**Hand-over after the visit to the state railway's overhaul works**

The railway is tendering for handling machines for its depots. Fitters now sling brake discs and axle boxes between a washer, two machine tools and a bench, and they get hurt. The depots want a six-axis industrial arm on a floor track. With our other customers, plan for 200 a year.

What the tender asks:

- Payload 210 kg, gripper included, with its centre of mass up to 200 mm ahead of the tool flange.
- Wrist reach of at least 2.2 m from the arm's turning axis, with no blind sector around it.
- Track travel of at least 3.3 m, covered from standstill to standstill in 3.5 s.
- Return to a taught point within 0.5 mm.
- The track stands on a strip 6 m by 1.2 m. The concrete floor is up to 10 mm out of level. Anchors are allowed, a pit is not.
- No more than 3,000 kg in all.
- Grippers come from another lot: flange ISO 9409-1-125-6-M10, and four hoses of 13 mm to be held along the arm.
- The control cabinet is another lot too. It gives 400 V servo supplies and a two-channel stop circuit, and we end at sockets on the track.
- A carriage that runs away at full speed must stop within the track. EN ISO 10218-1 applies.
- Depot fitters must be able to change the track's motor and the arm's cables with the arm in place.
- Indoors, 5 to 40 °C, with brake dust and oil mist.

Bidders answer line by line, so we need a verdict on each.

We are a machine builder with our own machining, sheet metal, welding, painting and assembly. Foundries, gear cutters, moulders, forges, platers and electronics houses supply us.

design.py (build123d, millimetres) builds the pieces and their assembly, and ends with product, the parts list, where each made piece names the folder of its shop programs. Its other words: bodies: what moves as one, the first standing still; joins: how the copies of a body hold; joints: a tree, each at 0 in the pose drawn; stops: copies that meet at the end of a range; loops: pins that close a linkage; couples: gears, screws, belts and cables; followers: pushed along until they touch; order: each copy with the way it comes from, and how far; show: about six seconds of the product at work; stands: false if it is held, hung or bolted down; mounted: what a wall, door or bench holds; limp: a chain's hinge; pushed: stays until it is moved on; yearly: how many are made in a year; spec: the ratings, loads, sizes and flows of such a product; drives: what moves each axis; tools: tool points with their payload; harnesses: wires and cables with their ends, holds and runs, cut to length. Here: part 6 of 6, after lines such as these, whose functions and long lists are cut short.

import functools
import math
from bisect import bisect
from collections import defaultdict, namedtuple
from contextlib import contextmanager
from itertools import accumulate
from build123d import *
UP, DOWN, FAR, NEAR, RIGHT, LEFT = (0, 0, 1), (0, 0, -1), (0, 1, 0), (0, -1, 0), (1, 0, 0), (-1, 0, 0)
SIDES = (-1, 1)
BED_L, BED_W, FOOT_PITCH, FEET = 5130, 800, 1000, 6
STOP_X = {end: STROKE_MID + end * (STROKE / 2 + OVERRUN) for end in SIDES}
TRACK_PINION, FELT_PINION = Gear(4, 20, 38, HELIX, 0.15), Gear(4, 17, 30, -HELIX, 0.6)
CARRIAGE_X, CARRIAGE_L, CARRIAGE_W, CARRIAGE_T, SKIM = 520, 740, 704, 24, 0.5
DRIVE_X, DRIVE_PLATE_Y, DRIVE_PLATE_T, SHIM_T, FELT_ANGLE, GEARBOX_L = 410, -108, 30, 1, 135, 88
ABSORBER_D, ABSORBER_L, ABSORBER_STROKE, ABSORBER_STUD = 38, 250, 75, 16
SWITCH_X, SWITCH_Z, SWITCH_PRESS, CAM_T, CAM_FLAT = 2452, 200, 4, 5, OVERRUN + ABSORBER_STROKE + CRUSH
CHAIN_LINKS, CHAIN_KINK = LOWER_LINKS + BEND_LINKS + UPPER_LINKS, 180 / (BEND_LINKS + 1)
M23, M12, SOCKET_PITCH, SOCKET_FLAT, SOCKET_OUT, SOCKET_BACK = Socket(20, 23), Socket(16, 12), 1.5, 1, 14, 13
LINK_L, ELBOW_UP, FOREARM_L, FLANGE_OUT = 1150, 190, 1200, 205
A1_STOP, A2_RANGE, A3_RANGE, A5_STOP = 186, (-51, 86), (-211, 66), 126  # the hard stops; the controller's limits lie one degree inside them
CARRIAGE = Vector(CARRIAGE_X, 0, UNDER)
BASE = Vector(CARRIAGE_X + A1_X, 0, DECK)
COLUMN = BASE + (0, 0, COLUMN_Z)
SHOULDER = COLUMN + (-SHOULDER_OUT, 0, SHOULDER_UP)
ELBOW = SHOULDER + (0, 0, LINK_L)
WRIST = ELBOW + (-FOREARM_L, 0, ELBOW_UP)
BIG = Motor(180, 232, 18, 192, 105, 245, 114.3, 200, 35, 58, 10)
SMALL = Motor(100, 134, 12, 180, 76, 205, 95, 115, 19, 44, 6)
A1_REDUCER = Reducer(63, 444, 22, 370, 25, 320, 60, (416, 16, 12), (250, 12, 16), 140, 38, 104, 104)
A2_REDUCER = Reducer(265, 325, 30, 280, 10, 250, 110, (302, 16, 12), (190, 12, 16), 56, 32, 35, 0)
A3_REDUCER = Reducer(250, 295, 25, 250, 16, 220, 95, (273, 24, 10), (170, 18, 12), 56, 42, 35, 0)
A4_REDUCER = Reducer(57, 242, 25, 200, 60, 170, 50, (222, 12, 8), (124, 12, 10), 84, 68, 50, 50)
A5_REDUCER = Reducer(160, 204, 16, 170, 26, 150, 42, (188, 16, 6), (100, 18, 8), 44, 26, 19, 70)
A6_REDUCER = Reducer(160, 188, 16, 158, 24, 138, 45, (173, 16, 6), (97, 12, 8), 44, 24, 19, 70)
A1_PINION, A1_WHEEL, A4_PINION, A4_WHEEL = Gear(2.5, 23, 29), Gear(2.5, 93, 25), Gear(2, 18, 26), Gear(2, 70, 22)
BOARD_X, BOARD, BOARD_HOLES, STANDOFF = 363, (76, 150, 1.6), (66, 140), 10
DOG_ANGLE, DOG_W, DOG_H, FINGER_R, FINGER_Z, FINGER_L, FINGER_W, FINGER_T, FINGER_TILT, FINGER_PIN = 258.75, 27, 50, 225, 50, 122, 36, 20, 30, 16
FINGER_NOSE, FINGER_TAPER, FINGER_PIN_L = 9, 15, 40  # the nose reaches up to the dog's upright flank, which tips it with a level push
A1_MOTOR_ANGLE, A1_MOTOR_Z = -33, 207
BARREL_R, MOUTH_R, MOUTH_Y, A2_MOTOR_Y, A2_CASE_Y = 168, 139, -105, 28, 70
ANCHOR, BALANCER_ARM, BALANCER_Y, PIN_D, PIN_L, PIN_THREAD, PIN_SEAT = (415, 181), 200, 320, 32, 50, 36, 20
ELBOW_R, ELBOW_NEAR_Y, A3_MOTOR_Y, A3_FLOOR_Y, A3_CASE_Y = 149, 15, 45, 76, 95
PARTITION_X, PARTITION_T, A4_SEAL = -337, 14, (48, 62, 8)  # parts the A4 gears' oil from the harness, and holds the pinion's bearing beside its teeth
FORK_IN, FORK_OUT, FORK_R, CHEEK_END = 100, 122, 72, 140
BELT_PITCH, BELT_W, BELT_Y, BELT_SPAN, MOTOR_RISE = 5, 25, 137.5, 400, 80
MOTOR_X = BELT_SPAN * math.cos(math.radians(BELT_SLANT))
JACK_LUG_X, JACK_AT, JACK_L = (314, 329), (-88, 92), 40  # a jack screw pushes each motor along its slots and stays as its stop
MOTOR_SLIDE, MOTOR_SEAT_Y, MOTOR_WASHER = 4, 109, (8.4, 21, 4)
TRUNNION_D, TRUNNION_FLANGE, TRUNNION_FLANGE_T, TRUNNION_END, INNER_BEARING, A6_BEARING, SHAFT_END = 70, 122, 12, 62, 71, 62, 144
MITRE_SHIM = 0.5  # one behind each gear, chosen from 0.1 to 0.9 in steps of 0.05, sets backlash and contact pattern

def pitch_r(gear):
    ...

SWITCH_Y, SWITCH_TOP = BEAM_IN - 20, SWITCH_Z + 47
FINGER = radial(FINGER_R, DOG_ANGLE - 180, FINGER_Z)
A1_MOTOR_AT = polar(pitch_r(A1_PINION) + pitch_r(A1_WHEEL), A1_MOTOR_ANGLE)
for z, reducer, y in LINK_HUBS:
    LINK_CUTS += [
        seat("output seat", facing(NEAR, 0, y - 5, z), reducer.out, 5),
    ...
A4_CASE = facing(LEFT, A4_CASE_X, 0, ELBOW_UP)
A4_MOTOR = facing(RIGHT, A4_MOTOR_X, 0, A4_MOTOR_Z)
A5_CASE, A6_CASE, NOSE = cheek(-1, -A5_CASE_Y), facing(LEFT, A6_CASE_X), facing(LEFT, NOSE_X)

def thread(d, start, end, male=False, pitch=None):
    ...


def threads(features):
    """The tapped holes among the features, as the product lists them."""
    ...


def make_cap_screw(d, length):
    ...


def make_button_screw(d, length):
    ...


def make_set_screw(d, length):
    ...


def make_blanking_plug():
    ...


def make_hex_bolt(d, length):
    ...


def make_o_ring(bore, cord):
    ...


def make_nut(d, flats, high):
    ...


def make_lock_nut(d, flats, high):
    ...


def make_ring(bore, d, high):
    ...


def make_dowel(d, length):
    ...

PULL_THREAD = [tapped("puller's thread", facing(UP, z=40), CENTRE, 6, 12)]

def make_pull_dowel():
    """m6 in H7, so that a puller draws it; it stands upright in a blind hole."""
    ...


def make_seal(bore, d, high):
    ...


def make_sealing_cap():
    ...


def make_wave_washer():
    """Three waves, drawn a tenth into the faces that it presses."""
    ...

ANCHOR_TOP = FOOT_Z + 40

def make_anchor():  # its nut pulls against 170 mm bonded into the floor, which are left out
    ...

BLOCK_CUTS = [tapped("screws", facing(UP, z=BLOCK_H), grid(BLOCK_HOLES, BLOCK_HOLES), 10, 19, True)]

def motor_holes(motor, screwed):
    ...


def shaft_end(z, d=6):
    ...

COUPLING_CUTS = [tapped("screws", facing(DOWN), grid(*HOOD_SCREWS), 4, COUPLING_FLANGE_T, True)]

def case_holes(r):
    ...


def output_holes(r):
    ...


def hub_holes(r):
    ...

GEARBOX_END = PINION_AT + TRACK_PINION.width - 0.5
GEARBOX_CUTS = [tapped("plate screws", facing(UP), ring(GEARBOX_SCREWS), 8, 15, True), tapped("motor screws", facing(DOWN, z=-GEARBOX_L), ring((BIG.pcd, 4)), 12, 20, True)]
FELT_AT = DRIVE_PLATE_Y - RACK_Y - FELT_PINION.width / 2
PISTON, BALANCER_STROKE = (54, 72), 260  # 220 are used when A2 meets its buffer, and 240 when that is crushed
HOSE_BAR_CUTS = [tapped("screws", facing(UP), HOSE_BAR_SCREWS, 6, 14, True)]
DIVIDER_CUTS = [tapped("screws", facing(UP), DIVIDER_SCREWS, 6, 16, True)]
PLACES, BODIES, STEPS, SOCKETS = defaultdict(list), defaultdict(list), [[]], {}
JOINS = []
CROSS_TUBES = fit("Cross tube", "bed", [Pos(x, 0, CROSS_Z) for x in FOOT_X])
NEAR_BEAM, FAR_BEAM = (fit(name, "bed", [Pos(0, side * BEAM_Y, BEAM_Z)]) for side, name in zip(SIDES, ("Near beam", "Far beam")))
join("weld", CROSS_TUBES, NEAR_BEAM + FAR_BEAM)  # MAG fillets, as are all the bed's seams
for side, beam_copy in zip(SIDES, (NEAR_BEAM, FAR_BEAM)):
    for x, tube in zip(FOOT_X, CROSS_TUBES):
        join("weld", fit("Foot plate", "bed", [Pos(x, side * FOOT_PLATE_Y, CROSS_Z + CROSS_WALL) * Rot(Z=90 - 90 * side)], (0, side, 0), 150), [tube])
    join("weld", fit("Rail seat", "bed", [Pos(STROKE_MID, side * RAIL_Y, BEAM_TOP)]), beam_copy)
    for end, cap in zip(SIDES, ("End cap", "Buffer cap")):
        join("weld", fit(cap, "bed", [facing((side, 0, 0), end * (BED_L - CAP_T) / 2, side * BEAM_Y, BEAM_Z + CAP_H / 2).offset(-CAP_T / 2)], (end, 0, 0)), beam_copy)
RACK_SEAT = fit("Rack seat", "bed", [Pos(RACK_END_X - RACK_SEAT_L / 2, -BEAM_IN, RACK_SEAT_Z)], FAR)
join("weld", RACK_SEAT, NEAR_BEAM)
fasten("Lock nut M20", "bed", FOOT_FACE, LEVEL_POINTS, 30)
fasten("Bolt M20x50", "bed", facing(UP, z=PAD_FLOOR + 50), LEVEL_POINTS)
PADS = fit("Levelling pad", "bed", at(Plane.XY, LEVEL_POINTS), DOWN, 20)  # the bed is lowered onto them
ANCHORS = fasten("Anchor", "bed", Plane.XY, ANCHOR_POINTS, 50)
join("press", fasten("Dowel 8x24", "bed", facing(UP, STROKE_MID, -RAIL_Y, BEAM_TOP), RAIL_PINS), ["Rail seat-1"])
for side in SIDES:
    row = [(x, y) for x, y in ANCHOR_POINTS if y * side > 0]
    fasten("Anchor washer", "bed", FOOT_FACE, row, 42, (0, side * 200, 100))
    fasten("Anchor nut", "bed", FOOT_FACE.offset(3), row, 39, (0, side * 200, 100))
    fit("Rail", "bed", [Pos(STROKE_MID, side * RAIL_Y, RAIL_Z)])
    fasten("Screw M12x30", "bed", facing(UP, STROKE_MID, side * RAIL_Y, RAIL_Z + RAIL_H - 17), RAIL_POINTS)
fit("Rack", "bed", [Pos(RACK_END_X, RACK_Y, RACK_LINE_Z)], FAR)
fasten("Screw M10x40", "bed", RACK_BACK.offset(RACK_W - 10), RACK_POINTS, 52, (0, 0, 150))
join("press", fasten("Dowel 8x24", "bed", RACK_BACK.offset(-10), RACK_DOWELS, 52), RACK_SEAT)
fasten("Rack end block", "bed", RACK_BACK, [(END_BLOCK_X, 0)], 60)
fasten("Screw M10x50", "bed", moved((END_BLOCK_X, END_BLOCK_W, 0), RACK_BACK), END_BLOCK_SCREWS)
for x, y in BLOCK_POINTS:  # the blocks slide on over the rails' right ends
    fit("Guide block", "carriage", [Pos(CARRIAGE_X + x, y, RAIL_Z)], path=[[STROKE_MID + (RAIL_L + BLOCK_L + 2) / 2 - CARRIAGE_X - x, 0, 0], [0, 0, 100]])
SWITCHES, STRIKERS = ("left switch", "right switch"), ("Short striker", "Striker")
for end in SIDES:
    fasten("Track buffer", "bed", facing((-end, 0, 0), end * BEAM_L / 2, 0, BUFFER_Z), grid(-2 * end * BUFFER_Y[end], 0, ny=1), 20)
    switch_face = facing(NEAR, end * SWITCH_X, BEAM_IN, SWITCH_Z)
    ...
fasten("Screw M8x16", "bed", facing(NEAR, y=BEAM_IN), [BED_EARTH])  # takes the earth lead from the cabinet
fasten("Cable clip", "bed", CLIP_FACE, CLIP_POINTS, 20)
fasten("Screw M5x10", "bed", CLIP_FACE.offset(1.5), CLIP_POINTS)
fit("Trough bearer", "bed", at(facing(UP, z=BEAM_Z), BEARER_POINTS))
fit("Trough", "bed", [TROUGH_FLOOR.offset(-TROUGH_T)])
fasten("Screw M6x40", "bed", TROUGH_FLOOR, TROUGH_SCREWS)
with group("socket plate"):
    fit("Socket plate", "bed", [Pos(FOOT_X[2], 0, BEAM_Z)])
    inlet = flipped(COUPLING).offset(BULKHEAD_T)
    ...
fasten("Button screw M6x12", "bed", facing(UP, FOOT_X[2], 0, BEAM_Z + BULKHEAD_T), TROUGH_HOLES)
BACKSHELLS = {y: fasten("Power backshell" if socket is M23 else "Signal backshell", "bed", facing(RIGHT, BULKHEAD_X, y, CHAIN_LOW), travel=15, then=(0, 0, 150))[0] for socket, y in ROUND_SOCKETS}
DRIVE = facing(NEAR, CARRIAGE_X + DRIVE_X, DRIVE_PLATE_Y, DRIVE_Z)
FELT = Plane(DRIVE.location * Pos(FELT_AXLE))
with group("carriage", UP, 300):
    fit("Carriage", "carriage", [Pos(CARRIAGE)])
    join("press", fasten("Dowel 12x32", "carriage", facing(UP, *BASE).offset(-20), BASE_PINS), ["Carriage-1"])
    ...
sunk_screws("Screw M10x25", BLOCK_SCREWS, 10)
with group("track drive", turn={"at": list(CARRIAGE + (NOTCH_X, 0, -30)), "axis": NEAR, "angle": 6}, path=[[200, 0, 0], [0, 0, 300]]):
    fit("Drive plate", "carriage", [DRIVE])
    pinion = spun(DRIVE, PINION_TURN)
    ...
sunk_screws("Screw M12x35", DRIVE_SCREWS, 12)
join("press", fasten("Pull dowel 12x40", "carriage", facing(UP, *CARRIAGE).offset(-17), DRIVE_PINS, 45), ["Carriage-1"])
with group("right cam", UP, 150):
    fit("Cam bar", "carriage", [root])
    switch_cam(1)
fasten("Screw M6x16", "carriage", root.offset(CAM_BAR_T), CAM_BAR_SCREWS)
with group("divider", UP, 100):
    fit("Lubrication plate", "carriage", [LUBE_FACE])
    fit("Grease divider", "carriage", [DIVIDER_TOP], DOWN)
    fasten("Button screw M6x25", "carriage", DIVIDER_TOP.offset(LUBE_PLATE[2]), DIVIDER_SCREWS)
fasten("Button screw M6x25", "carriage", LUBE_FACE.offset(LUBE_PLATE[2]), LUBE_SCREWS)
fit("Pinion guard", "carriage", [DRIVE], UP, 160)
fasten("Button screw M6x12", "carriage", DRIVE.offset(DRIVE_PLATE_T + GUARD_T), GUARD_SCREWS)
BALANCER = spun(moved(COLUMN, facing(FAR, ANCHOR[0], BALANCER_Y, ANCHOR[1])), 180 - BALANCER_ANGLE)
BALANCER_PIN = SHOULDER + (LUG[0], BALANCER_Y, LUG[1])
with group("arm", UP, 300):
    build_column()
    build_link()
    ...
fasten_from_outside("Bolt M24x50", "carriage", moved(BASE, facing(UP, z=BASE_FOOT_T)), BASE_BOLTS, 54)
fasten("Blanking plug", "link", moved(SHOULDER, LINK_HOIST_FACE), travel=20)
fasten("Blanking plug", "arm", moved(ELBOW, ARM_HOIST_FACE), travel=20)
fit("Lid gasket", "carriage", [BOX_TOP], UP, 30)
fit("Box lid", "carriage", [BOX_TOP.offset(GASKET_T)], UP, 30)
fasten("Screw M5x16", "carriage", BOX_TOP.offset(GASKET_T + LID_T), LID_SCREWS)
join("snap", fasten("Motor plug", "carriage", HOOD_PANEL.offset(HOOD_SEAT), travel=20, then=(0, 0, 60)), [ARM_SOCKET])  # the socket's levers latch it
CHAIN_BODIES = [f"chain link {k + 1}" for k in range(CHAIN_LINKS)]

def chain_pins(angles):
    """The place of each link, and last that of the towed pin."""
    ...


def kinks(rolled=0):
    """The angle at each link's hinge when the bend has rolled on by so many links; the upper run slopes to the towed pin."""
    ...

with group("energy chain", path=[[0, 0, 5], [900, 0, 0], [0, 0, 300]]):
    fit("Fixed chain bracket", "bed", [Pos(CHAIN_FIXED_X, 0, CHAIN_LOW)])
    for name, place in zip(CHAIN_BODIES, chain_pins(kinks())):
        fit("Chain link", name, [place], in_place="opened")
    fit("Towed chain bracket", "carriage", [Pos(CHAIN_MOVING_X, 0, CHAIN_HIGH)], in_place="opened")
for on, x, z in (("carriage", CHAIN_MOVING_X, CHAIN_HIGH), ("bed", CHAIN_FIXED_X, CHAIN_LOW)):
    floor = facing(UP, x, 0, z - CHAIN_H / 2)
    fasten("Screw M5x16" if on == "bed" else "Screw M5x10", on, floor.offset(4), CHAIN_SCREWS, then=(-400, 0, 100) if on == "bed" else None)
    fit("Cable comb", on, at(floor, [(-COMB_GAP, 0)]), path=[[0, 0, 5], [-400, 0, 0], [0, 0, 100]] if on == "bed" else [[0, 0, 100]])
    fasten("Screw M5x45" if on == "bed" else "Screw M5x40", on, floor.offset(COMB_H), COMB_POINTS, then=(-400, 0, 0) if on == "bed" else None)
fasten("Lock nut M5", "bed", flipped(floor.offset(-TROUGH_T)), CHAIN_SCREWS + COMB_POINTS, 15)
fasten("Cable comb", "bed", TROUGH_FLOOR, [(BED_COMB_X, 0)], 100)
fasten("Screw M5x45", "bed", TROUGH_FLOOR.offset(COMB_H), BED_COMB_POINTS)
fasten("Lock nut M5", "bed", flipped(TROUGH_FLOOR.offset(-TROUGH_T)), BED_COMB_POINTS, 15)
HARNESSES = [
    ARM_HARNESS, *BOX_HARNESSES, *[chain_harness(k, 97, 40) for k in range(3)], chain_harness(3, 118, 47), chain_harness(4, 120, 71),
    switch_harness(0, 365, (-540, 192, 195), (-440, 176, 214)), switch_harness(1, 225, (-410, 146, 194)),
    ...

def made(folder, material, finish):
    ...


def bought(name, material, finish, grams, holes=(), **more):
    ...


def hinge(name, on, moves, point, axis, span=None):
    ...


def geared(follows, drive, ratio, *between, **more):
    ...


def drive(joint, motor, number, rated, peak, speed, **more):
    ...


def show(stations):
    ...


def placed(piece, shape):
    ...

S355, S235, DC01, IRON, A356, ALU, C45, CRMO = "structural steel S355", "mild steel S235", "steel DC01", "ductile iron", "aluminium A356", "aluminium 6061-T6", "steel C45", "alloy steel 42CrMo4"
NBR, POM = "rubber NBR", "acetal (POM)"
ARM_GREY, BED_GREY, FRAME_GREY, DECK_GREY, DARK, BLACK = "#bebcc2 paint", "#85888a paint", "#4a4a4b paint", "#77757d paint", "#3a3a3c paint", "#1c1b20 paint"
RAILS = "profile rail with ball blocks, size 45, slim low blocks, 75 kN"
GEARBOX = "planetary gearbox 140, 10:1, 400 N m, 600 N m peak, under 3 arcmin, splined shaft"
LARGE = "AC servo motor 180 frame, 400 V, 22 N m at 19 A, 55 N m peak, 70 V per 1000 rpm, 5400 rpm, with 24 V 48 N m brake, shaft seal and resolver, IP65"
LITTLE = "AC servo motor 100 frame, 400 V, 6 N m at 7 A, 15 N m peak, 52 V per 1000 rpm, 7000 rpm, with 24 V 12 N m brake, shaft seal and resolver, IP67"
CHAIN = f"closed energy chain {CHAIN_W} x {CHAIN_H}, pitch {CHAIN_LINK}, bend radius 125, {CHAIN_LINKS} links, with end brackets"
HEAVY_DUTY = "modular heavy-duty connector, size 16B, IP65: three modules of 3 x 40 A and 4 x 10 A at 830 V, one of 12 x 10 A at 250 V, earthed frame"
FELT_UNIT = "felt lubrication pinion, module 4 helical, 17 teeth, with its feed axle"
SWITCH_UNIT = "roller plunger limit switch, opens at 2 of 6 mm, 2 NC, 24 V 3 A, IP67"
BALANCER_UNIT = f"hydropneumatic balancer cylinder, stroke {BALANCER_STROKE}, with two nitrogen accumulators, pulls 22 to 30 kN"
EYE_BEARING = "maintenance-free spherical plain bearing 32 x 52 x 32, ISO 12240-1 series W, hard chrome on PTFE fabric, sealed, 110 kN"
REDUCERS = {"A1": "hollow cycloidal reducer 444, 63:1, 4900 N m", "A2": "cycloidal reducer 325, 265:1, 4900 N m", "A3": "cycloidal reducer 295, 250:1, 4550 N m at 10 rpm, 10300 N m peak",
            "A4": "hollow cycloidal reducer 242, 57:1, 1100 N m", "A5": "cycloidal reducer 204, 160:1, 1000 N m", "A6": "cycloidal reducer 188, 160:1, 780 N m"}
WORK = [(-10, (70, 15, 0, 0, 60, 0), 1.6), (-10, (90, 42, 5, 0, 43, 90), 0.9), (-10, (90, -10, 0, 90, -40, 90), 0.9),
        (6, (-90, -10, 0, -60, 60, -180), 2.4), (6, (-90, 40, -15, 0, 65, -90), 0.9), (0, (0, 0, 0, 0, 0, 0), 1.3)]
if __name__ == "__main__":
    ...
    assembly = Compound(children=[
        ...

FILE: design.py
        *placed("Washer 10x25", make_ring(10.5, 25, 4)),  # Washer 10x25
        *placed("Washer 8x21", make_ring(*MOTOR_WASHER)),  # Washer 8x21
        *placed("Wave washer", make_wave_washer()),  # Wave washer
        *placed("Shim 19x26", make_ring(19.1, 26, MITRE_SHIM)),  # Shim 19x26
        *placed("Shim 20x28", make_ring(20.1, 28, MITRE_SHIM)),  # Shim 20x28
        *placed("Anchor", make_anchor()),  # Anchor
        *placed("Anchor nut", make_nut(20, 30, 18)),  # Anchor nut
        *placed("Anchor washer", make_ring(21, 37, 3)),  # Anchor washer
        *placed("Lock nut M20", make_nut(20, 30, 10)),  # Lock nut M20
        *placed("Lock nut M5", make_lock_nut(5, 8, 6.2)),  # Lock nut M5
        *placed("Nut M6", make_nut(6, 10, 5.2)),  # Nut M6
        *placed("Dowel 8x24", make_dowel(8, 24)),  # Dowel 8x24
        *placed("Dowel 12x32", make_dowel(12, 32)),  # Dowel 12x32
        *placed("Pull dowel 12x40", make_pull_dowel()),  # Pull dowel 12x40
        *placed("Oil plug", make_set_screw(8, 8)),  # Oil plug
        *placed("Drain plug", make_set_screw(12, 10)),  # Drain plug
        *placed("Blanking plug", make_blanking_plug()),  # Blanking plug
        *placed("A4 tube seal", make_seal(*A4_SEAL)),  # A4 tube seal
        *placed("Sealing cap", make_sealing_cap()),  # Sealing cap
        *placed("O-ring 14x2.5", make_o_ring(14, 2.5)),  # O-ring 14x2.5
        *placed("O-ring 57x1.5", make_o_ring(57, 1.5)),  # O-ring 57x1.5
        *placed("O-ring 69.5x2.5", make_o_ring(69.5, 2.5)),  # O-ring 69.5x2.5
        *placed("O-ring 118x2.5", make_o_ring(118, 2.5)),  # O-ring 118x2.5
        *placed("O-ring 153.5x2.5", make_o_ring(153.5, 2.5)),  # O-ring 153.5x2.5
        *placed("O-ring 165.5x2.5", make_o_ring(165.5, 2.5)),  # O-ring 165.5x2.5
        *placed("O-ring 195.5x2.5", make_o_ring(195.5, 2.5)),  # O-ring 195.5x2.5
        *placed("O-ring 245.5x2.5", make_o_ring(245.5, 2.5)),  # O-ring 245.5x2.5
        *placed("O-ring 275.5x2.5", make_o_ring(275.5, 2.5)),  # O-ring 275.5x2.5
        *placed("O-ring 365.5x2.5", make_o_ring(365.5, 2.5)),  # O-ring 365.5x2.5
        *placed("Bolt M20x50", make_hex_bolt(20, 50)),  # Bolt M20x50
        *placed("Bolt M24x50", make_hex_bolt(24, 50)),  # Bolt M24x50
        *placed("Button screw M5x12", make_button_screw(5, 12)),  # Button screw M5x12
        *placed("Button screw M6x10", make_button_screw(6, 10)),  # Button screw M6x10
        *placed("Button screw M6x12", make_button_screw(6, 12)),  # Button screw M6x12
        *placed("Button screw M6x25", make_button_screw(6, 25)),  # Button screw M6x25
        *placed("Screw M3x6", make_cap_screw(3, 6)),  # Screw M3x6
        *placed("Screw M4x10", make_cap_screw(4, 10)),  # Screw M4x10
        *placed("Screw M4x14", make_cap_screw(4, 14)),  # Screw M4x14
        *placed("Screw M4x25", make_cap_screw(4, 25)),  # Screw M4x25
        *placed("Screw M5x10", make_cap_screw(5, 10)),  # Screw M5x10
        *placed("Screw M5x16", make_cap_screw(5, 16)),  # Screw M5x16
        *placed("Screw M5x25", make_cap_screw(5, 25)),  # Screw M5x25
        *placed("Screw M5x40", make_cap_screw(5, 40)),  # Screw M5x40
        *placed("Screw M5x45", make_cap_screw(5, 45)),  # Screw M5x45
        *placed("Screw M6x12", make_cap_screw(6, 12)),  # Screw M6x12
        *placed("Screw M6x16", make_cap_screw(6, 16)),  # Screw M6x16
        *placed("Screw M6x25", make_cap_screw(6, 25)),  # Screw M6x25
        *placed("Screw M6x30", make_cap_screw(6, 30)),  # Screw M6x30
        *placed("Screw M6x35", make_cap_screw(6, 35)),  # Screw M6x35
        *placed("Screw M6x40", make_cap_screw(6, 40)),  # Screw M6x40
        *placed("Screw M8x14", make_cap_screw(8, 14)),  # Screw M8x14
        *placed("Screw M8x16", make_cap_screw(8, 16)),  # Screw M8x16
        *placed("Screw M8x20", make_cap_screw(8, 20)),  # Screw M8x20
        *placed("Screw M8x25", make_cap_screw(8, 25)),  # Screw M8x25
        *placed("Screw M8x30", make_cap_screw(8, 30)),  # Screw M8x30
        *placed("Screw M8x35", make_cap_screw(8, 35)),  # Screw M8x35
        *placed("Screw M8x40", make_cap_screw(8, 40)),  # Screw M8x40
        *placed("Screw M10x25", make_cap_screw(10, 25)),  # Screw M10x25
        *placed("Screw M10x35", make_cap_screw(10, 35)),  # Screw M10x35
        *placed("Screw M10x40", make_cap_screw(10, 40)),  # Screw M10x40
        *placed("Screw M10x45", make_cap_screw(10, 45)),  # Screw M10x45
        *placed("Screw M10x50", make_cap_screw(10, 50)),  # Screw M10x50
        *placed("Screw M12x30", make_cap_screw(12, 30)),  # Screw M12x30
        *placed("Screw M12x35", make_cap_screw(12, 35)),  # Screw M12x35
        *placed("Screw M12x40", make_cap_screw(12, 40)),  # Screw M12x40
        *placed("Screw M12x50", make_cap_screw(12, 50)),  # Screw M12x50
        *placed("Screw M16x50", make_cap_screw(16, 50)),  # Screw M16x50

        *placed("Screw M16x55", make_cap_screw(16, 55)),  # Screw M16x55
        *placed("Set screw M5x5", make_set_screw(5, 5)),  # Set screw M5x5
        *placed("Set screw M6x40", make_set_screw(6, JACK_L)),  # Set screw M6x40
        *placed("Set screw M8x10", make_set_screw(8, 10)),  # Set screw M8x10
    ])

product = {
    "name": "Six-axis industrial arm on a floor track",
    "yearly": 200,
    "pieces": {
        "Cross tube": made("cross_tube", S355, BED_GREY),
        "Foot plate": made("foot_plate", S355, BED_GREY),
        "End cap": made("end_cap", S355, BED_GREY),
        "Buffer cap": made("buffer_cap", S355, BED_GREY),
        "Near beam": made("near_beam", S355, FRAME_GREY),
        "Far beam": made("far_beam", S355, FRAME_GREY),
        "Rail seat": made("rail_seat", S355, FRAME_GREY),
        "Rack seat": made("rack_seat", S355, FRAME_GREY),
        "Rack end block": made("rack_end_block", S235, "blackened steel"),
        "Levelling pad": made("levelling_pad", S235, "zinc steel"),
        "Left dust cover": made("left_dust_cover", DC01, BED_GREY),
        "Right dust cover": made("right_dust_cover", DC01, BED_GREY),
        "Far dust cover": made("far_dust_cover", DC01, BED_GREY),
        "Trough": made("trough", DC01, FRAME_GREY),
        "Trough bearer": made("trough_bearer", S235, FRAME_GREY),
        "Socket plate": made("socket_plate", DC01, FRAME_GREY),
        "Carriage": made("carriage", S355, DECK_GREY),
        "Drive plate": made("drive_plate", S355, DARK),
        "Drive shim": made("drive_shim", DC01, "zinc steel"),
        "Striker": made("striker", S235, DARK),
        "Short striker": made("short_striker", S235, DARK),
        "Switch cam": made("switch_cam", S235, DARK),
        "Cam bar": made("cam_bar", S235, DARK),
        "Tow bracket": made("tow_bracket", S235, DARK),
        "Pinion guard": made("pinion_guard", S235, DARK),
        "Lubrication plate": made("lubrication_plate", S235, FRAME_GREY),
        "Track pinion": made("track_pinion", CRMO, "steel"),
        "A1 pinion": made("a1_pinion", CRMO, "steel"),
        "A1 wheel": made("a1_wheel", CRMO, "steel"),
        "A4 pinion shaft": made("a4_pinion_shaft", CRMO, "steel"),
        "A4 wheel": made("a4_wheel", CRMO, "steel"),
        "Base": made("base", IRON, ARM_GREY),
        "Stop finger": made("stop_finger", S235, "zinc steel"),
        "Column": made("column", IRON, ARM_GREY),
        "Link arm": made("link_arm", IRON, ARM_GREY),
        "Arm housing": made("arm_housing", A356, ARM_GREY),
        "Forearm tube": made("forearm_tube", A356, ARM_GREY),
        "Wrist housing": made("wrist_housing", A356, ARM_GREY),
        "Swing body": made("swing_body", A356, ARM_GREY),
        "Belt cover": made("belt_cover", A356, DARK),
        "A1 cable tube": made("a1_cable_tube", C45, "steel"),
        "A4 cable tube": made("a4_cable_tube", C45, "steel"),
        "Tunnel liner": made("tunnel_liner", POM, "white plastic"),
        "Trunnion": made("trunnion", C45, "steel"),
        "A5 shaft": made("a5_shaft", C45, "steel"),
        "Cross shaft": made("cross_shaft", C45, "steel"),
        "A6 shaft": made("a6_shaft", C45, "steel"),
        "Spacer": made("spacer", C45, "steel"),
        "Bearing spacer": made("bearing_spacer", C45, "steel"),
        "Bearing retainer": made("bearing_retainer", S235, "zinc steel"),
        "Tool flange": made("tool_flange", CRMO, "blackened steel"),
        "Front ring": made("front_ring", ALU, "black anodised aluminium"),
        "Box lid": made("box_lid", S235, ARM_GREY),
        "Lid gasket": made("lid_gasket", NBR, "black rubber"),
        "Link cover": made("link_cover", S235, ARM_GREY),
        "Wrist lid": made("wrist_lid", S235, ARM_GREY),
        "Wrist lid gasket": made("wrist_lid_gasket", NBR, "black rubber"),
        "Clamp plate": made("clamp_plate", S235, ARM_GREY),
        "Hose plate": made("hose_plate", S235, ARM_GREY),
        "Link hose plate": made("link_hose_plate", S235, ARM_GREY),
        "Resolver board": made("resolver_board", "FR4", "green"),
        "Rail": bought(RAILS, "bearing steel", "ground steel", 43000),
        "Guide block": bought(RAILS, "bearing steel", "ground steel", 2900, threads(BLOCK_CUTS)),
        "Rack": bought("helical rack, module 4, 39 x 39, hardened and ground, quality 6, set of 4 x 1000 and 1 x 500", "steel C45", "ground steel", 46400),
        "Gearbox case": bought(GEARBOX, "steel", DARK, 9500, threads(GEARBOX_CUTS)),
        "Gearbox output": bought(GEARBOX, "steel", "steel", 4200, threads(shaft_end(GEARBOX_END, 8))),
        "Gearbox input": bought(GEARBOX, "steel", "steel", 700),
        "Large motor housing": bought(LARGE, "aluminium", BLACK, 5500),
        "Large motor stator": bought(LARGE, "electrical steel and copper", "copper", 11500),
        "Large motor rotor": bought(LARGE, "steel", "steel", 6500, threads(shaft_end(BIG.shaft_l))),
        "Large motor brake": bought(LARGE, "steel", "blackened steel", 2600),
        "Large motor resolver": bought(LARGE, "steel", "brass", 250),
        "Large motor bearing": bought(LARGE, "bearing steel", "ground steel", 350),
        "Large motor socket": bought(LARGE, "zinc", BLACK, 120),
        "Small motor housing": bought(LITTLE, "aluminium", DARK, 1900),
        "Small motor stator": bought(LITTLE, "electrical steel and copper", "copper", 1900),
        "Small motor rotor": bought(LITTLE, "steel", "steel", 2100, threads(shaft_end(SMALL.shaft_l))),
        "Small motor brake": bought(LITTLE, "steel", "blackened steel", 800),
        "Small motor resolver": bought(LITTLE, "steel", "brass", 120),
        "Small motor bearing": bought(LITTLE, "bearing steel", "ground steel", 110),
        "Small motor socket": bought(LITTLE, "zinc", BLACK, 50),
        "Wrist motor housing": bought(LITTLE, "aluminium", DARK, 1900, threads(motor_holes(SMALL, True))),
        "A1 reducer case": bought(REDUCERS["A1"], "steel", ARM_GREY, 14500, threads(case_holes(A1_REDUCER))),
        "A1 reducer carrier": bought(REDUCERS["A1"], "steel", "steel", 40000, threads(output_holes(A1_REDUCER))),
        "A1 reducer input": bought(REDUCERS["A1"], "steel", "blackened steel", 3400, threads(hub_holes(A1_REDUCER))),
        "A1 reducer bearing": bought(REDUCERS["A1"], "bearing steel", "ground steel", 3750),
        "A1 reducer seal": bought(REDUCERS["A1"], "rubber FKM", "black rubber", 133),
        "A2 reducer case": bought(REDUCERS["A2"], "steel", ARM_GREY, 14500),
        "A2 reducer carrier": bought(REDUCERS["A2"], "steel", "steel", 40000, threads(output_holes(A2_REDUCER))),
        "A2 reducer input": bought(REDUCERS["A2"], "steel", "blackened steel", 700),
        "A2 reducer bearing": bought(REDUCERS["A2"], "bearing steel", "ground steel", 1300),
        "A2 reducer seal": bought(REDUCERS["A2"], "rubber FKM", "black rubber", 50),
        "A3 reducer case": bought(REDUCERS["A3"], "steel", ARM_GREY, 10300),
        "A3 reducer carrier": bought(REDUCERS["A3"], "steel", "steel", 25500, threads(output_holes(A3_REDUCER))),
        "A3 reducer input": bought(REDUCERS["A3"], "steel", "blackened steel", 800),
        "A3 reducer bearing": bought(REDUCERS["A3"], "bearing steel", "ground steel", 1050),
        "A3 reducer seal": bought(REDUCERS["A3"], "rubber FKM", "black rubber", 41),
        "A4 reducer case": bought(REDUCERS["A4"], "steel", ARM_GREY, 8400),
        "A4 reducer carrier": bought(REDUCERS["A4"], "steel", "steel", 12800, threads(output_holes(A4_REDUCER))),
        "A4 reducer input": bought(REDUCERS["A4"], "steel", "blackened steel", 2600, threads(hub_holes(A4_REDUCER))),
        "A4 reducer bearing": bought(REDUCERS["A4"], "bearing steel", "ground steel", 650),
        "A4 reducer seal": bought(REDUCERS["A4"], "rubber FKM", "black rubber", 25),
        "A5 reducer case": bought(REDUCERS["A5"], "steel", "steel", 3900),
        "A5 reducer carrier": bought(REDUCERS["A5"], "steel", "steel", 6500, threads(output_holes(A5_REDUCER))),
        "A5 reducer input": bought(REDUCERS["A5"], "steel", "blackened steel", 280),
        "A5 reducer bearing": bought(REDUCERS["A5"], "bearing steel", "ground steel", 330),
        "A5 reducer seal": bought(REDUCERS["A5"], "rubber FKM", "black rubber", 14),
        "A6 reducer case": bought(REDUCERS["A6"], "steel", "steel", 3300),
        "A6 reducer carrier": bought(REDUCERS["A6"], "steel", "steel", 5300, threads(output_holes(A6_REDUCER))),
        "A6 reducer input": bought(REDUCERS["A6"], "steel", "blackened steel", 260),
        "A6 reducer bearing": bought(REDUCERS["A6"], "bearing steel", "ground steel", 290),
        "A6 reducer seal": bought(REDUCERS["A6"], "rubber FKM", "black rubber", 12),
        "Bearing 6004 outer ring": bought("deep groove ball bearing 6004-2Z/C3", "bearing steel", "ground steel", 46),
        "Bearing 6004 inner ring": bought("deep groove ball bearing 6004-2Z/C3", "bearing steel", "ground steel", 23),
        "Bearing 61906 outer ring": bought("deep groove ball bearing 61906-2RS", "bearing steel", "ground steel", 33),
        "Bearing 61906 inner ring": bought("deep groove ball bearing 61906-2RS", "bearing steel", "ground steel", 17),
        "Bearing 6011 outer ring": bought("deep groove ball bearing 6011-2Z", "bearing steel", "ground steel", 265),
        "Bearing 6011 inner ring": bought("deep groove ball bearing 6011-2Z", "bearing steel", "ground steel", 135),
        "Bearing 61914 outer ring": bought("deep groove ball bearing 61914-2RS C3", "bearing steel", "ground steel", 230),
        "Bearing 61914 inner ring": bought("deep groove ball bearing 61914-2RS C3", "bearing steel", "ground steel", 120),
        "A5 pulley": bought("timing pulley HTD 5M, 72 teeth, 25 mm belt, bore 19, keyway", "aluminium 6061", "aluminium", 680),
        "A5 motor pulley": bought("timing pulley HTD 5M, 48 teeth, 25 mm belt, bore 19, keyway, long hub", "aluminium 6061", "aluminium", 290),
        "A5 belt": bought("timing belt round-tooth 5 mm, 25 wide, endless, 1100 long, 220 teeth", "rubber", "black rubber", 95),
        "A6 pulley": bought("timing pulley HTD 5M, 50 teeth, 25 mm belt, bore 19, keyway", "aluminium 6061", "aluminium", 300),
        "A6 motor pulley": bought("timing pulley HTD 5M, 50 teeth, 25 mm belt, bore 19, keyway, long hub", "aluminium 6061", "aluminium", 310),
        "A6 belt": bought("timing belt round-tooth 5 mm, 25 wide, endless, 1050 long, 210 teeth", "rubber", "black rubber", 90),
        "Mitre gear": bought("Zerol mitre gear, module 2.5, 20 teeth, hardened and ground, quality 5, matched pair, bore 19, keyway", "case-hardening steel 16MnCr5", "steel", 240),
        "Balancer barrel": bought(BALANCER_UNIT, "steel", BLACK, 19000),
        "Balancer rod": bought(BALANCER_UNIT, "steel", "chrome", 3300),
        "Eye bearing outer ring": bought(EYE_BEARING, "bearing steel", "ground steel", 95),
        "Eye bearing inner ring": bought(EYE_BEARING, "bearing steel", "chrome", 125),
        "Pivot bolt": bought(f"hardened shoulder screw {PIN_D} x {PIN_L}, M24", "steel", "blackened steel", 640, [thread(24, (0, 0, -PIN_L), (0, 0, -PIN_L - PIN_THREAD), True)]),
        "Finger screw": bought(f"shoulder screw ISO7379 {FINGER_PIN} x {FINGER_PIN_L}, M12", "steel", "blackened steel", 111, [thread(12, (0, 0, -FINGER_PIN_L), (0, 0, -FINGER_PIN_L - 18), True)]),
        "Track buffer": bought("stop buffer 50 x 63, solid polyurethane 90 Shore A, stud M10", "rubber", "black rubber", 170, [thread(10, (0, 0, 0), (0, 0, -18), True)]),
        "Shock absorber": bought("hydraulic safety shock absorber 38 x 250, stroke 75, 1600 J, 2 m/s, stud M12", "steel", "blackened steel", 1350, [thread(12, (0, 0, 0), (0, 0, -ABSORBER_STUD), True)]),
        "A2 buffer": bought("block buffer 56 x 38 x 50, polyurethane 95 Shore A, steel bush", "rubber", "black rubber", 125),
        "A3 buffer": bought("block buffer 52 x 28 x 30, polyurethane 95 Shore A, steel bush", "rubber", "black rubber", 52),
        "A5 buffer": bought("block buffer 60 x 30 x 14, polyurethane 95 Shore A, steel bushes", "rubber", "black rubber", 30),
        "Limit switch": bought(SWITCH_UNIT, "zinc", "light grey paint", 220),
        "Switch plunger": bought(SWITCH_UNIT, "steel", "steel", 20),
        "Grease pump": bought("battery grease pump, 250 ml, self-contained", "PA6", "black plastic", 1100),
        "Grease divider": bought("progressive grease divider, 7 outlets", "steel", "zinc steel", 1600, threads(DIVIDER_CUTS)),
        "Felt axle": bought(FELT_UNIT, "steel", "zinc steel", 90, [thread(10, (0, 0, DRIVE_PLATE_T), (0, 0, 0), True)]),
        "Felt pinion": bought(FELT_UNIT, "felt", "dark grey felt", 40),
        "Chain link": bought(CHAIN, "PA6", "black plastic", 126),
        "Fixed chain bracket": bought(CHAIN, "PA6", "black plastic", 46),
        "Towed chain bracket": bought(CHAIN, "PA6", "black plastic", 36),
        "Cable comb": bought("split strain-relief clamp for 5 cables", "PA6", "black plastic", 120),
        "Harness clamp": bought("split hose clamp block, 20 mm", "PP", "black plastic", 45),
        "Hose bar": bought("split clamp bar for 4 hoses, with M6 inserts", "PA6", "black plastic", 80, threads(HOSE_BAR_CUTS)),
        "Cable clip": bought("P-clip 6 mm", "steel", "zinc steel", 5),
        "Hose clip": bought("P-clip 4 mm", "steel", "zinc steel", 6),
        "Link harness clamp": bought("split conduit clamp block, 31 mm", "PP", "black plastic", 42),
        "Wrist harness clamp": bought("split hose clamp block, 10 mm", "PP", "black plastic", 53),
        "Motor lead clamp": bought("split hose clamp block, 9 mm", "PP", "black plastic", 54),
        "Gland": bought("split hinged swivel flange gland with slit strain-relief insert, for conduit size 23", "PA6", "black plastic", 42),
        "Power gland": bought("cable gland M20 x 1.5, grips 6 to 12 mm, IP68", "brass", "nickel", 38, [thread(20, (0, 0, 0), (0, 0, -8), True, SOCKET_PITCH)]),
        "Resolver gland": bought("cable gland M16 x 1.5, grips 4 to 8 mm, IP68", "brass", "nickel", 27, [thread(16, (0, 0, 0), (0, 0, -8), True, SOCKET_PITCH)]),
        "Arm grommet": bought("split rubber grommet 11 x 44", "rubber NBR", "black rubber", 42),
        "Wrist grommet": bought("split rubber grommet 7 x 28", "rubber NBR", "black rubber", 12),
        "Tunnel seal": bought("split cable entry seal 112 x 40 x 20, cellular rubber", "rubber", "black rubber", 45),
        "Panel socket": bought("M23 power panel socket, 5 poles and leading earth, 630 V 28 A, IP67, thread M20 x 1.5 with a flat", "brass", "nickel", 55, [thread(M23.thread, (0, 0, 0), (0, 0, -SOCKET_BACK), True, SOCKET_PITCH)]),
        "Power backshell": bought("backshell M20 x 1.5 with screen gland, grips 9 to 14 mm, IP67", "brass", "nickel", 60, [thread(M23.thread, (0, 0, 0), (0, 0, SOCKET_BACK), False, SOCKET_PITCH)]),
        "Signal socket": bought("M12 panel socket, A-coded, 4 poles, 250 V 4 A, IP67, thread M16 x 1.5 with a flat", "brass", "nickel", 28, [thread(M12.thread, (0, 0, 0), (0, 0, -SOCKET_BACK), True, SOCKET_PITCH)]),
        "Data socket": bought("M12 panel socket, B-coded, 4 poles, 250 V 4 A, IP67, thread M16 x 1.5 with a flat", "brass", "nickel", 28, [thread(M12.thread, (0, 0, 0), (0, 0, -SOCKET_BACK), True, SOCKET_PITCH)]),
        "Signal backshell": bought("backshell M16 x 1.5 with screen gland, grips 5 to 9 mm, IP67", "brass", "nickel", 45, [thread(M12.thread, (0, 0, 0), (0, 0, SOCKET_BACK), False, SOCKET_PITCH)]),
        "Motor socket": bought(f"bulkhead housing with levers of a {HEAVY_DUTY}", "aluminium", "light grey paint", 260),
        "Motor plug": bought(f"hood with three screen glands of a {HEAVY_DUTY}", "aluminium", DARK, 400),
        "Motor coupling": bought(f"flanged rear housing with gasket and three screen glands of a {HEAVY_DUTY}", "aluminium", DARK, 330, threads(COUPLING_CUTS)),
        "Standoff": bought("hexagon standoff M3 x 10, male and female", "brass", "brass", 2, [thread(3, (0, 0, 0), (0, 0, -6), True), thread(3, (0, 0, STANDOFF), (0, 0, STANDOFF - 7))]),
        "A1 tube seal": bought("rotary shaft seal 100 x 120 x 12, type A, FKM", "rubber FKM", "black rubber", 55),
        "Flange seal": bought("rotary shaft seal 160 x 174 x 8, FKM", "rubber FKM", "black rubber", 45),
        "Shaft seal": bought("rotary shaft seal 25 x 42 x 7, type A, FKM", "rubber FKM", "black rubber", 9),
        "Trunnion seal": bought("rotary shaft seal 70 x 90 x 10, type A, FKM", "rubber FKM", "black rubber", 32),
        "Key": bought("parallel key DIN6885 A 6 x 6 x 16", "steel C45", "steel", 4),
        "Washer 6x24": bought("shaft end washer 6.4 x 24 x 2", "steel", "zinc steel", 7),
        "Washer 8x50": bought("shaft end washer 8.4 x 50 x 4", "steel", "blackened steel", 60),
        "Washer M8": {"bought": "ISO7089 M8", "finish": "blackened steel"},
        "Washer M16": {"bought": "ISO7089 M16", "finish": "zinc steel"},
        "Washer 10x25": bought("heavy washer DIN7349 10.5 x 25 x 4, 300 HV", "steel", "blackened steel", 12.7),
        "Washer 8x21": bought("heavy washer DIN7349 8.4 x 21 x 4, 300 HV", "steel", "blackened steel", 9.1),
        "Wave washer": bought("wave washer 41.6 x 35 x 0.5 for bearing 6004, 3 high when free, 75 N", "spring steel", "blackened steel", 1.6, flexible=True),
        "Shim 19x26": bought("shim ring DIN988 19 x 26 x 0.5, from a set of 0.1 to 0.9", "steel", "steel", 1),
        "Shim 20x28": bought("shim ring DIN988 20 x 28 x 0.5, from a set of 0.1 to 0.9", "steel", "steel", 1.2),
        "Anchor": bought("resin anchor rod M20", "steel", "blackened steel", 170, [thread(20, (0, 0, 0), (0, 0, ANCHOR_TOP), True)]),
        "Anchor nut": {"bought": "ISO4032 M20", "finish": "blackened steel"},
        "Anchor washer": {"bought": "ISO7089 M20", "finish": "blackened steel"},
        "Lock nut M20": {"bought": "ISO4035 M20", "finish": "blackened steel"},
        "Lock nut M5": {"bought": "ISO7040 M5"},
        "Nut M6": {"bought": "ISO4032 M6", "finish": "blackened steel"},
        "Dowel 8x24": {"bought": "ISO2338 8x24"},
        "Dowel 12x32": {"bought": "ISO2338 12x32"},
        "Pull dowel 12x40": bought("hardened dowel pin with internal thread, ISO 8735 12 m6 x 40", "steel", "ground steel", 32, threads(PULL_THREAD)),
        "Oil plug": bought("taper screw plug DIN906 M8x1, steel, hexagon socket 4", "mild steel S235", "blackened steel", 2.5, [thread(8, (0, 0, 0), (0, 0, -8), True, 1)]),
        "Drain plug": bought("magnetic taper screw plug DIN906 M12x1.5, steel, hexagon socket 6", "mild steel S235", "blackened steel", 7, [thread(12, (0, 0, 0), (0, 0, -10), True, 1.5)]),
        "Blanking plug": bought("threaded blanking plug M16 with collar, hexagon socket 8", "PA6", "dark grey plastic", 4, [thread(16, (0, 0, 0), (0, 0, -12), True)]),
        "A4 tube seal": bought("rotary shaft seal 48 x 62 x 8, type A, FKM", "rubber FKM", "black rubber", 16),
        "Sealing cap": bought("rubber-covered sealing cap 70 x 10", "rubber NBR", "black rubber", 45),
        "O-ring 14x2.5": {"bought": "ORING 14x2.5"},
        "O-ring 57x1.5": {"bought": "ORING 57x1.5"},
        "O-ring 69.5x2.5": {"bought": "ORING 69.5x2.5"},
        "O-ring 118x2.5": {"bought": "ORING 118x2.5"},
        "O-ring 153.5x2.5": {"bought": "ORING 153.5x2.5"},
        "O-ring 165.5x2.5": {"bought": "ORING 165.5x2.5"},
        "O-ring 195.5x2.5": {"bought": "ORING 195.5x2.5"},
        "O-ring 245.5x2.5": {"bought": "ORING 245.5x2.5"},
        "O-ring 275.5x2.5": {"bought": "ORING 275.5x2.5"},
        "O-ring 365.5x2.5": {"bought": "ORING 365.5x2.5"},
        "Bolt M20x50": {"bought": "ISO4017 M20x50", "finish": "blackened steel"},
        "Bolt M24x50": {"bought": "ISO4017 M24x50", "finish": "zinc steel"},
        "Button screw M5x12": {"bought": "ISO7380 M5x12", "finish": "zinc steel"},
        "Button screw M6x10": {"bought": "ISO7380 M6x10", "finish": "zinc steel"},
        "Button screw M6x12": {"bought": "ISO7380 M6x12", "finish": "zinc steel"},
        "Button screw M6x25": {"bought": "ISO7380 M6x25", "finish": "zinc steel"},
        "Screw M3x6": {"bought": "ISO4762 M3x6", "finish": "blackened steel"},
        "Screw M4x10": {"bought": "ISO4762 M4x10", "finish": "blackened steel"},
        "Screw M4x14": {"bought": "ISO4762 M4x14", "finish": "blackened steel"},
        "Screw M4x25": {"bought": "ISO4762 M4x25", "finish": "blackened steel"},
        "Screw M5x10": {"bought": "ISO4762 M5x10", "finish": "blackened steel"},
        "Screw M5x16": {"bought": "ISO4762 M5x16", "finish": "blackened steel"},
        "Screw M5x25": {"bought": "ISO4762 M5x25", "finish": "blackened steel"},
        "Screw M5x40": {"bought": "ISO4762 M5x40", "finish": "blackened steel"},
        "Screw M5x45": {"bought": "ISO4762 M5x45", "finish": "blackened steel"},
        "Screw M6x12": {"bought": "ISO4762 M6x12", "finish": "blackened steel"},
        "Screw M6x16": {"bought": "ISO4762 M6x16", "finish": "blackened steel"},
        "Screw M6x25": {"bought": "ISO4762 M6x25", "finish": "blackened steel"},
        "Screw M6x30": {"bought": "ISO4762 M6x30", "finish": "blackened steel"},
        "Screw M6x35": {"bought": "ISO4762 M6x35", "finish": "blackened steel"},
        "Screw M6x40": {"bought": "ISO4762 M6x40", "finish": "blackened steel"},
        "Screw M8x14": {"bought": "ISO4762 M8x14", "finish": "blackened steel"},
        "Screw M8x16": {"bought": "ISO4762 M8x16", "finish": "blackened steel"},
        "Screw M8x20": {"bought": "ISO4762 M8x20", "finish": "blackened steel"},
        "Screw M8x25": {"bought": "ISO4762 M8x25", "finish": "blackened steel"},
        "Screw M8x30": {"bought": "ISO4762 M8x30", "finish": "blackened steel"},
        "Screw M8x35": {"bought": "ISO4762 M8x35", "finish": "blackened steel"},
        "Screw M8x40": {"bought": "ISO4762 M8x40", "finish": "blackened steel"},
        "Screw M10x25": {"bought": "ISO4762 M10x25", "finish": "blackened steel"},
        "Screw M10x35": {"bought": "ISO4762 M10x35", "finish": "blackened steel"},
        "Screw M10x40": {"bought": "ISO4762 M10x40", "finish": "blackened steel"},
        "Screw M10x45": {"bought": "ISO4762 M10x45", "finish": "blackened steel"},
        "Screw M10x50": {"bought": "ISO4762 M10x50", "finish": "blackened steel"},
        "Screw M12x30": {"bought": "ISO4762 M12x30", "finish": "blackened steel"},
        "Screw M12x35": {"bought": "ISO4762 M12x35", "finish": "blackened steel"},
        "Screw M12x40": {"bought": "ISO4762 M12x40", "finish": "zinc steel"},
        "Screw M12x50": {"bought": "ISO4762 M12x50", "finish": "blackened steel"},
        "Screw M16x50": {"bought": "ISO4762 M16x50", "finish": "blackened steel"},
        "Screw M16x55": {"bought": "ISO4762 M16x55", "finish": "blackened steel"},
        "Set screw M5x5": {"bought": "ISO4026 M5x5", "finish": "blackened steel"},
        "Set screw M6x40": {"bought": "ISO4026 M6x40", "finish": "blackened steel"},
        "Set screw M8x10": {"bought": "ISO4026 M8x10", "finish": "blackened steel"},
    },
    "bodies": dict(BODIES),
    "joins": JOINS,
    "joints": [
        {"name": "track", "type": "slide", "on": "bed", "moves": "carriage", "at": list(CARRIAGE), "axis": RIGHT, "range": [STOP_X[end] - CARRIAGE_X for end in SIDES]},
        hinge("A1", "carriage", "column", COLUMN, UP, (-A1_STOP, A1_STOP)),
        hinge("A2", "column", "link", SHOULDER + (0, A2_CASE_Y + 50, 0), NEAR, A2_RANGE),
        hinge("A3", "link", "arm", ELBOW + (0, A3_CASE_Y + 40, 0), NEAR, A3_RANGE),
        hinge("A4", "arm", "forearm", ELBOW + A4_CASE.origin, LEFT, (-350, 350)),
        hinge("A5", "forearm", "swing", WRIST, NEAR, (-A5_STOP, A5_STOP)),
        hinge("A6", "swing", "flange", WRIST + A6_CASE.origin, LEFT, (-350, 350)),
        hinge("track pinion", "carriage", "track pinion", DRIVE.origin, FAR),
        hinge("track rotor", "carriage", "track rotor", DRIVE.offset(-GEARBOX_L).origin, FAR),
        hinge("felt pinion", "carriage", "felt pinion", FELT.offset(FELT_AT).origin, FAR),
        hinge("A1 wheel", "column", "A1 wheel", COLUMN, UP),
        hinge("A1 rotor", "column", "A1 rotor", COLUMN + (*A1_MOTOR_AT, A1_MOTOR_Z), UP),
        hinge("A2 rotor", "column", "A2 rotor", SHOULDER, NEAR),
        hinge("A3 rotor", "arm", "A3 rotor", ELBOW, NEAR),
        hinge("A4 wheel", "arm", "A4 wheel", ELBOW + A4_CASE.origin, LEFT),
        hinge("A4 rotor", "arm", "A4 rotor", ELBOW + A4_MOTOR.origin, LEFT),
        hinge("A5 cross shaft", "forearm", "A5 cross shaft", WRIST + (0, -FORK_IN, 0), NEAR),
        hinge("A5 rotor", "forearm", "A5 rotor", WRIST + (MOTOR_X, 0, MOTOR_RISE), NEAR),
        hinge("A6 shaft", "swing", "A6 shaft", WRIST + (-INNER_BEARING, 0, 0), LEFT),
        hinge("A6 cross shaft", "swing", "A6 cross shaft", WRIST + (0, FORK_IN, 0), FAR),
        hinge("A6 rotor", "forearm", "A6 rotor", WRIST + (MOTOR_X, 0, -MOTOR_RISE), FAR),
        hinge("stop finger", "carriage", "stop finger", BASE + FINGER.offset(FINGER_T / 2).origin, FINGER.z_dir, (-2 * FINGER_TILT, 0)),
        hinge("balancer", "column", "balancer barrel", BALANCER.origin, FAR),
        {"name": "balancer stroke", "type": "slide", "on": "balancer barrel", "moves": "balancer rod", "at": list(BALANCER.origin), "axis": list(BALANCER.x_dir), "range": [-2, BALANCER_STROKE]},
        *[{"name": name, "type": "slide", "on": "bed", "moves": name, "at": [end * SWITCH_X, SWITCH_Y, SWITCH_Z], "axis": UP, "range": [-6, 0]} for end, name in zip(SIDES, SWITCHES)],
        *[{**hinge(name, on, name, place.position, NEAR, (-kink, CHAIN_KINK - kink)), "limp": True} for on, name, place, kink in zip(["bed", *CHAIN_BODIES], CHAIN_BODIES, chain_pins(kinks()), kinks())],
    ],
    "followers": [*({"joint": name, "between": [f"Switch plunger-{k}", f"Switch cam-{k}"], "toward": 1} for k, name in enumerate(SWITCHES, 1)),
                  {"joint": "stop finger", "between": ["Stop finger-1", "Column-1"], "pushed": True}],
    "loops": [{"between": ["balancer rod", "link"], "at": list(BALANCER_PIN), "axis": FAR},
              {"between": ["carriage", CHAIN_BODIES[-1]], "at": list(chain_pins(kinks())[-1].position), "axis": FAR}],
    # A runaway at 1.5 m/s carries 2.0 kJ with payload and rotor; the two shock absorbers of an end take 3.2 kJ without the brake.
    # The arm's stops take the drives' peak torque and a blow at teaching speed; buffers and finger are renewed after a harder one.
    "stops": [stop for k, end in enumerate(SIDES) for stop in (
        {"joint": "track", "at": STOP_X[end] - CARRIAGE_X, "between": [f"Shock absorber-{2 * k + 1}", f"Track buffer-{2 * k + 1}"]},
        {"joint": "A1", "at": end * A1_STOP, "between": ["Stop finger-1", "Base-1"]},
        {"joint": "stop finger", "at": (end - 1) * FINGER_TILT, "between": ["Stop finger-1", "Base-1"]},
        {"joint": "A2", "at": A2_RANGE[k], "between": ["Link arm-1", f"A2 buffer-{k + 1}"]},
        {"joint": "A3", "at": A3_RANGE[k], "between": ["Arm housing-1", f"A3 buffer-{k + 1}"]},
        {"joint": "A5", "at": end * A5_STOP, "between": ["Swing body-1", f"A5 buffer-{k + 1}"]})],
    "couples": [
        geared("track pinion", "track", math.degrees(1 / pitch_r(TRACK_PINION)), "Track pinion-1", "Rack-1"),
        geared("felt pinion", "track pinion", -TRACK_PINION.teeth / FELT_PINION.teeth, "Felt pinion-1", "Track pinion-1"),
        geared("track rotor", "track pinion", 10, "Gearbox input-1", "Gearbox output-1", unit=True),
        geared("A1 wheel", "A1", -A1_REDUCER.ratio, "A1 reducer input-1", "A1 reducer carrier-1", unit=True),
        geared("A1 rotor", "A1 wheel", -A1_WHEEL.teeth / A1_PINION.teeth, "A1 pinion-1", "A1 wheel-1"),
        geared("A2 rotor", "A2", A2_REDUCER.ratio, "A2 reducer input-1", "A2 reducer carrier-1", unit=True),
        geared("A3 rotor", "A3", -A3_REDUCER.ratio, "A3 reducer input-1", "A3 reducer carrier-1", unit=True),
        geared("A4 wheel", "A4", A4_REDUCER.ratio, "A4 reducer input-1", "A4 reducer carrier-1", unit=True),
        geared("A4 rotor", "A4 wheel", -A4_WHEEL.teeth / A4_PINION.teeth, "A4 pinion shaft-1", "A4 wheel-1"),
        geared("A5 cross shaft", "A5", A5_REDUCER.ratio, "A5 reducer input-1", "A5 reducer case-1", unit=True),
        {"follows": "A5 rotor", "drive": "A5 cross shaft", "between": ["A5 motor pulley-1", "A5 pulley-1"], "belt": "A5 belt-1"},
        geared("A6 shaft", "A6", -A6_REDUCER.ratio, "A6 reducer input-1", "A6 reducer carrier-1", unit=True),
        geared("A6 cross shaft", "A6 shaft", -1, "Mitre gear-2", "Mitre gear-1"),
        {"follows": "A6 rotor", "drive": "A6 cross shaft", "between": ["A6 motor pulley-1", "A6 pulley-1"], "belt": "A6 belt-1"},
    ],
    # Rated: the motor's torque through its gearing at 80 to 85 % (the track 95 %), or the reducer's rating if that is less.
    # 210 kg with its centre 240 off the flange asks up to 4.6 kN m of A2 beside the balancer, 4.4 of A3 and 0.94 of A4 and A5.
    "drives": [
        drive("track", "Large", 1, 4900, 10000, 1500),
        drive("A1", "Large", 2, 4600, 10000, 123),
        drive("A2", "Large", 3, 4900, 10700, 115),
        drive("A3", "Large", 4, 4550, 10300, 112),
        drive("A4", "Small", 1, 1100, 2700, 179),
        drive("A5", "Small", 2, 1000, 2400, 172),
        drive("A6", "Small", 3, 750, 1900, 219, **{"with": "A5"}),
    ],
    "tools": [{"on": "Tool flange-1", "at": list(WRIST - (FLANGE_OUT, 0, 0)), "payload_kg": 210}],
    "harnesses": HARNESSES,
    "order": STEPS[0],
    "stands": False,
    "mounted": PADS + ANCHORS,
    "show": show(WORK),
    "spec": {"grams": 2700000, "size": [BED_L, None, None], "volts": 400, "mates": [["Tool flange-1", "PCD 125"]]},
}
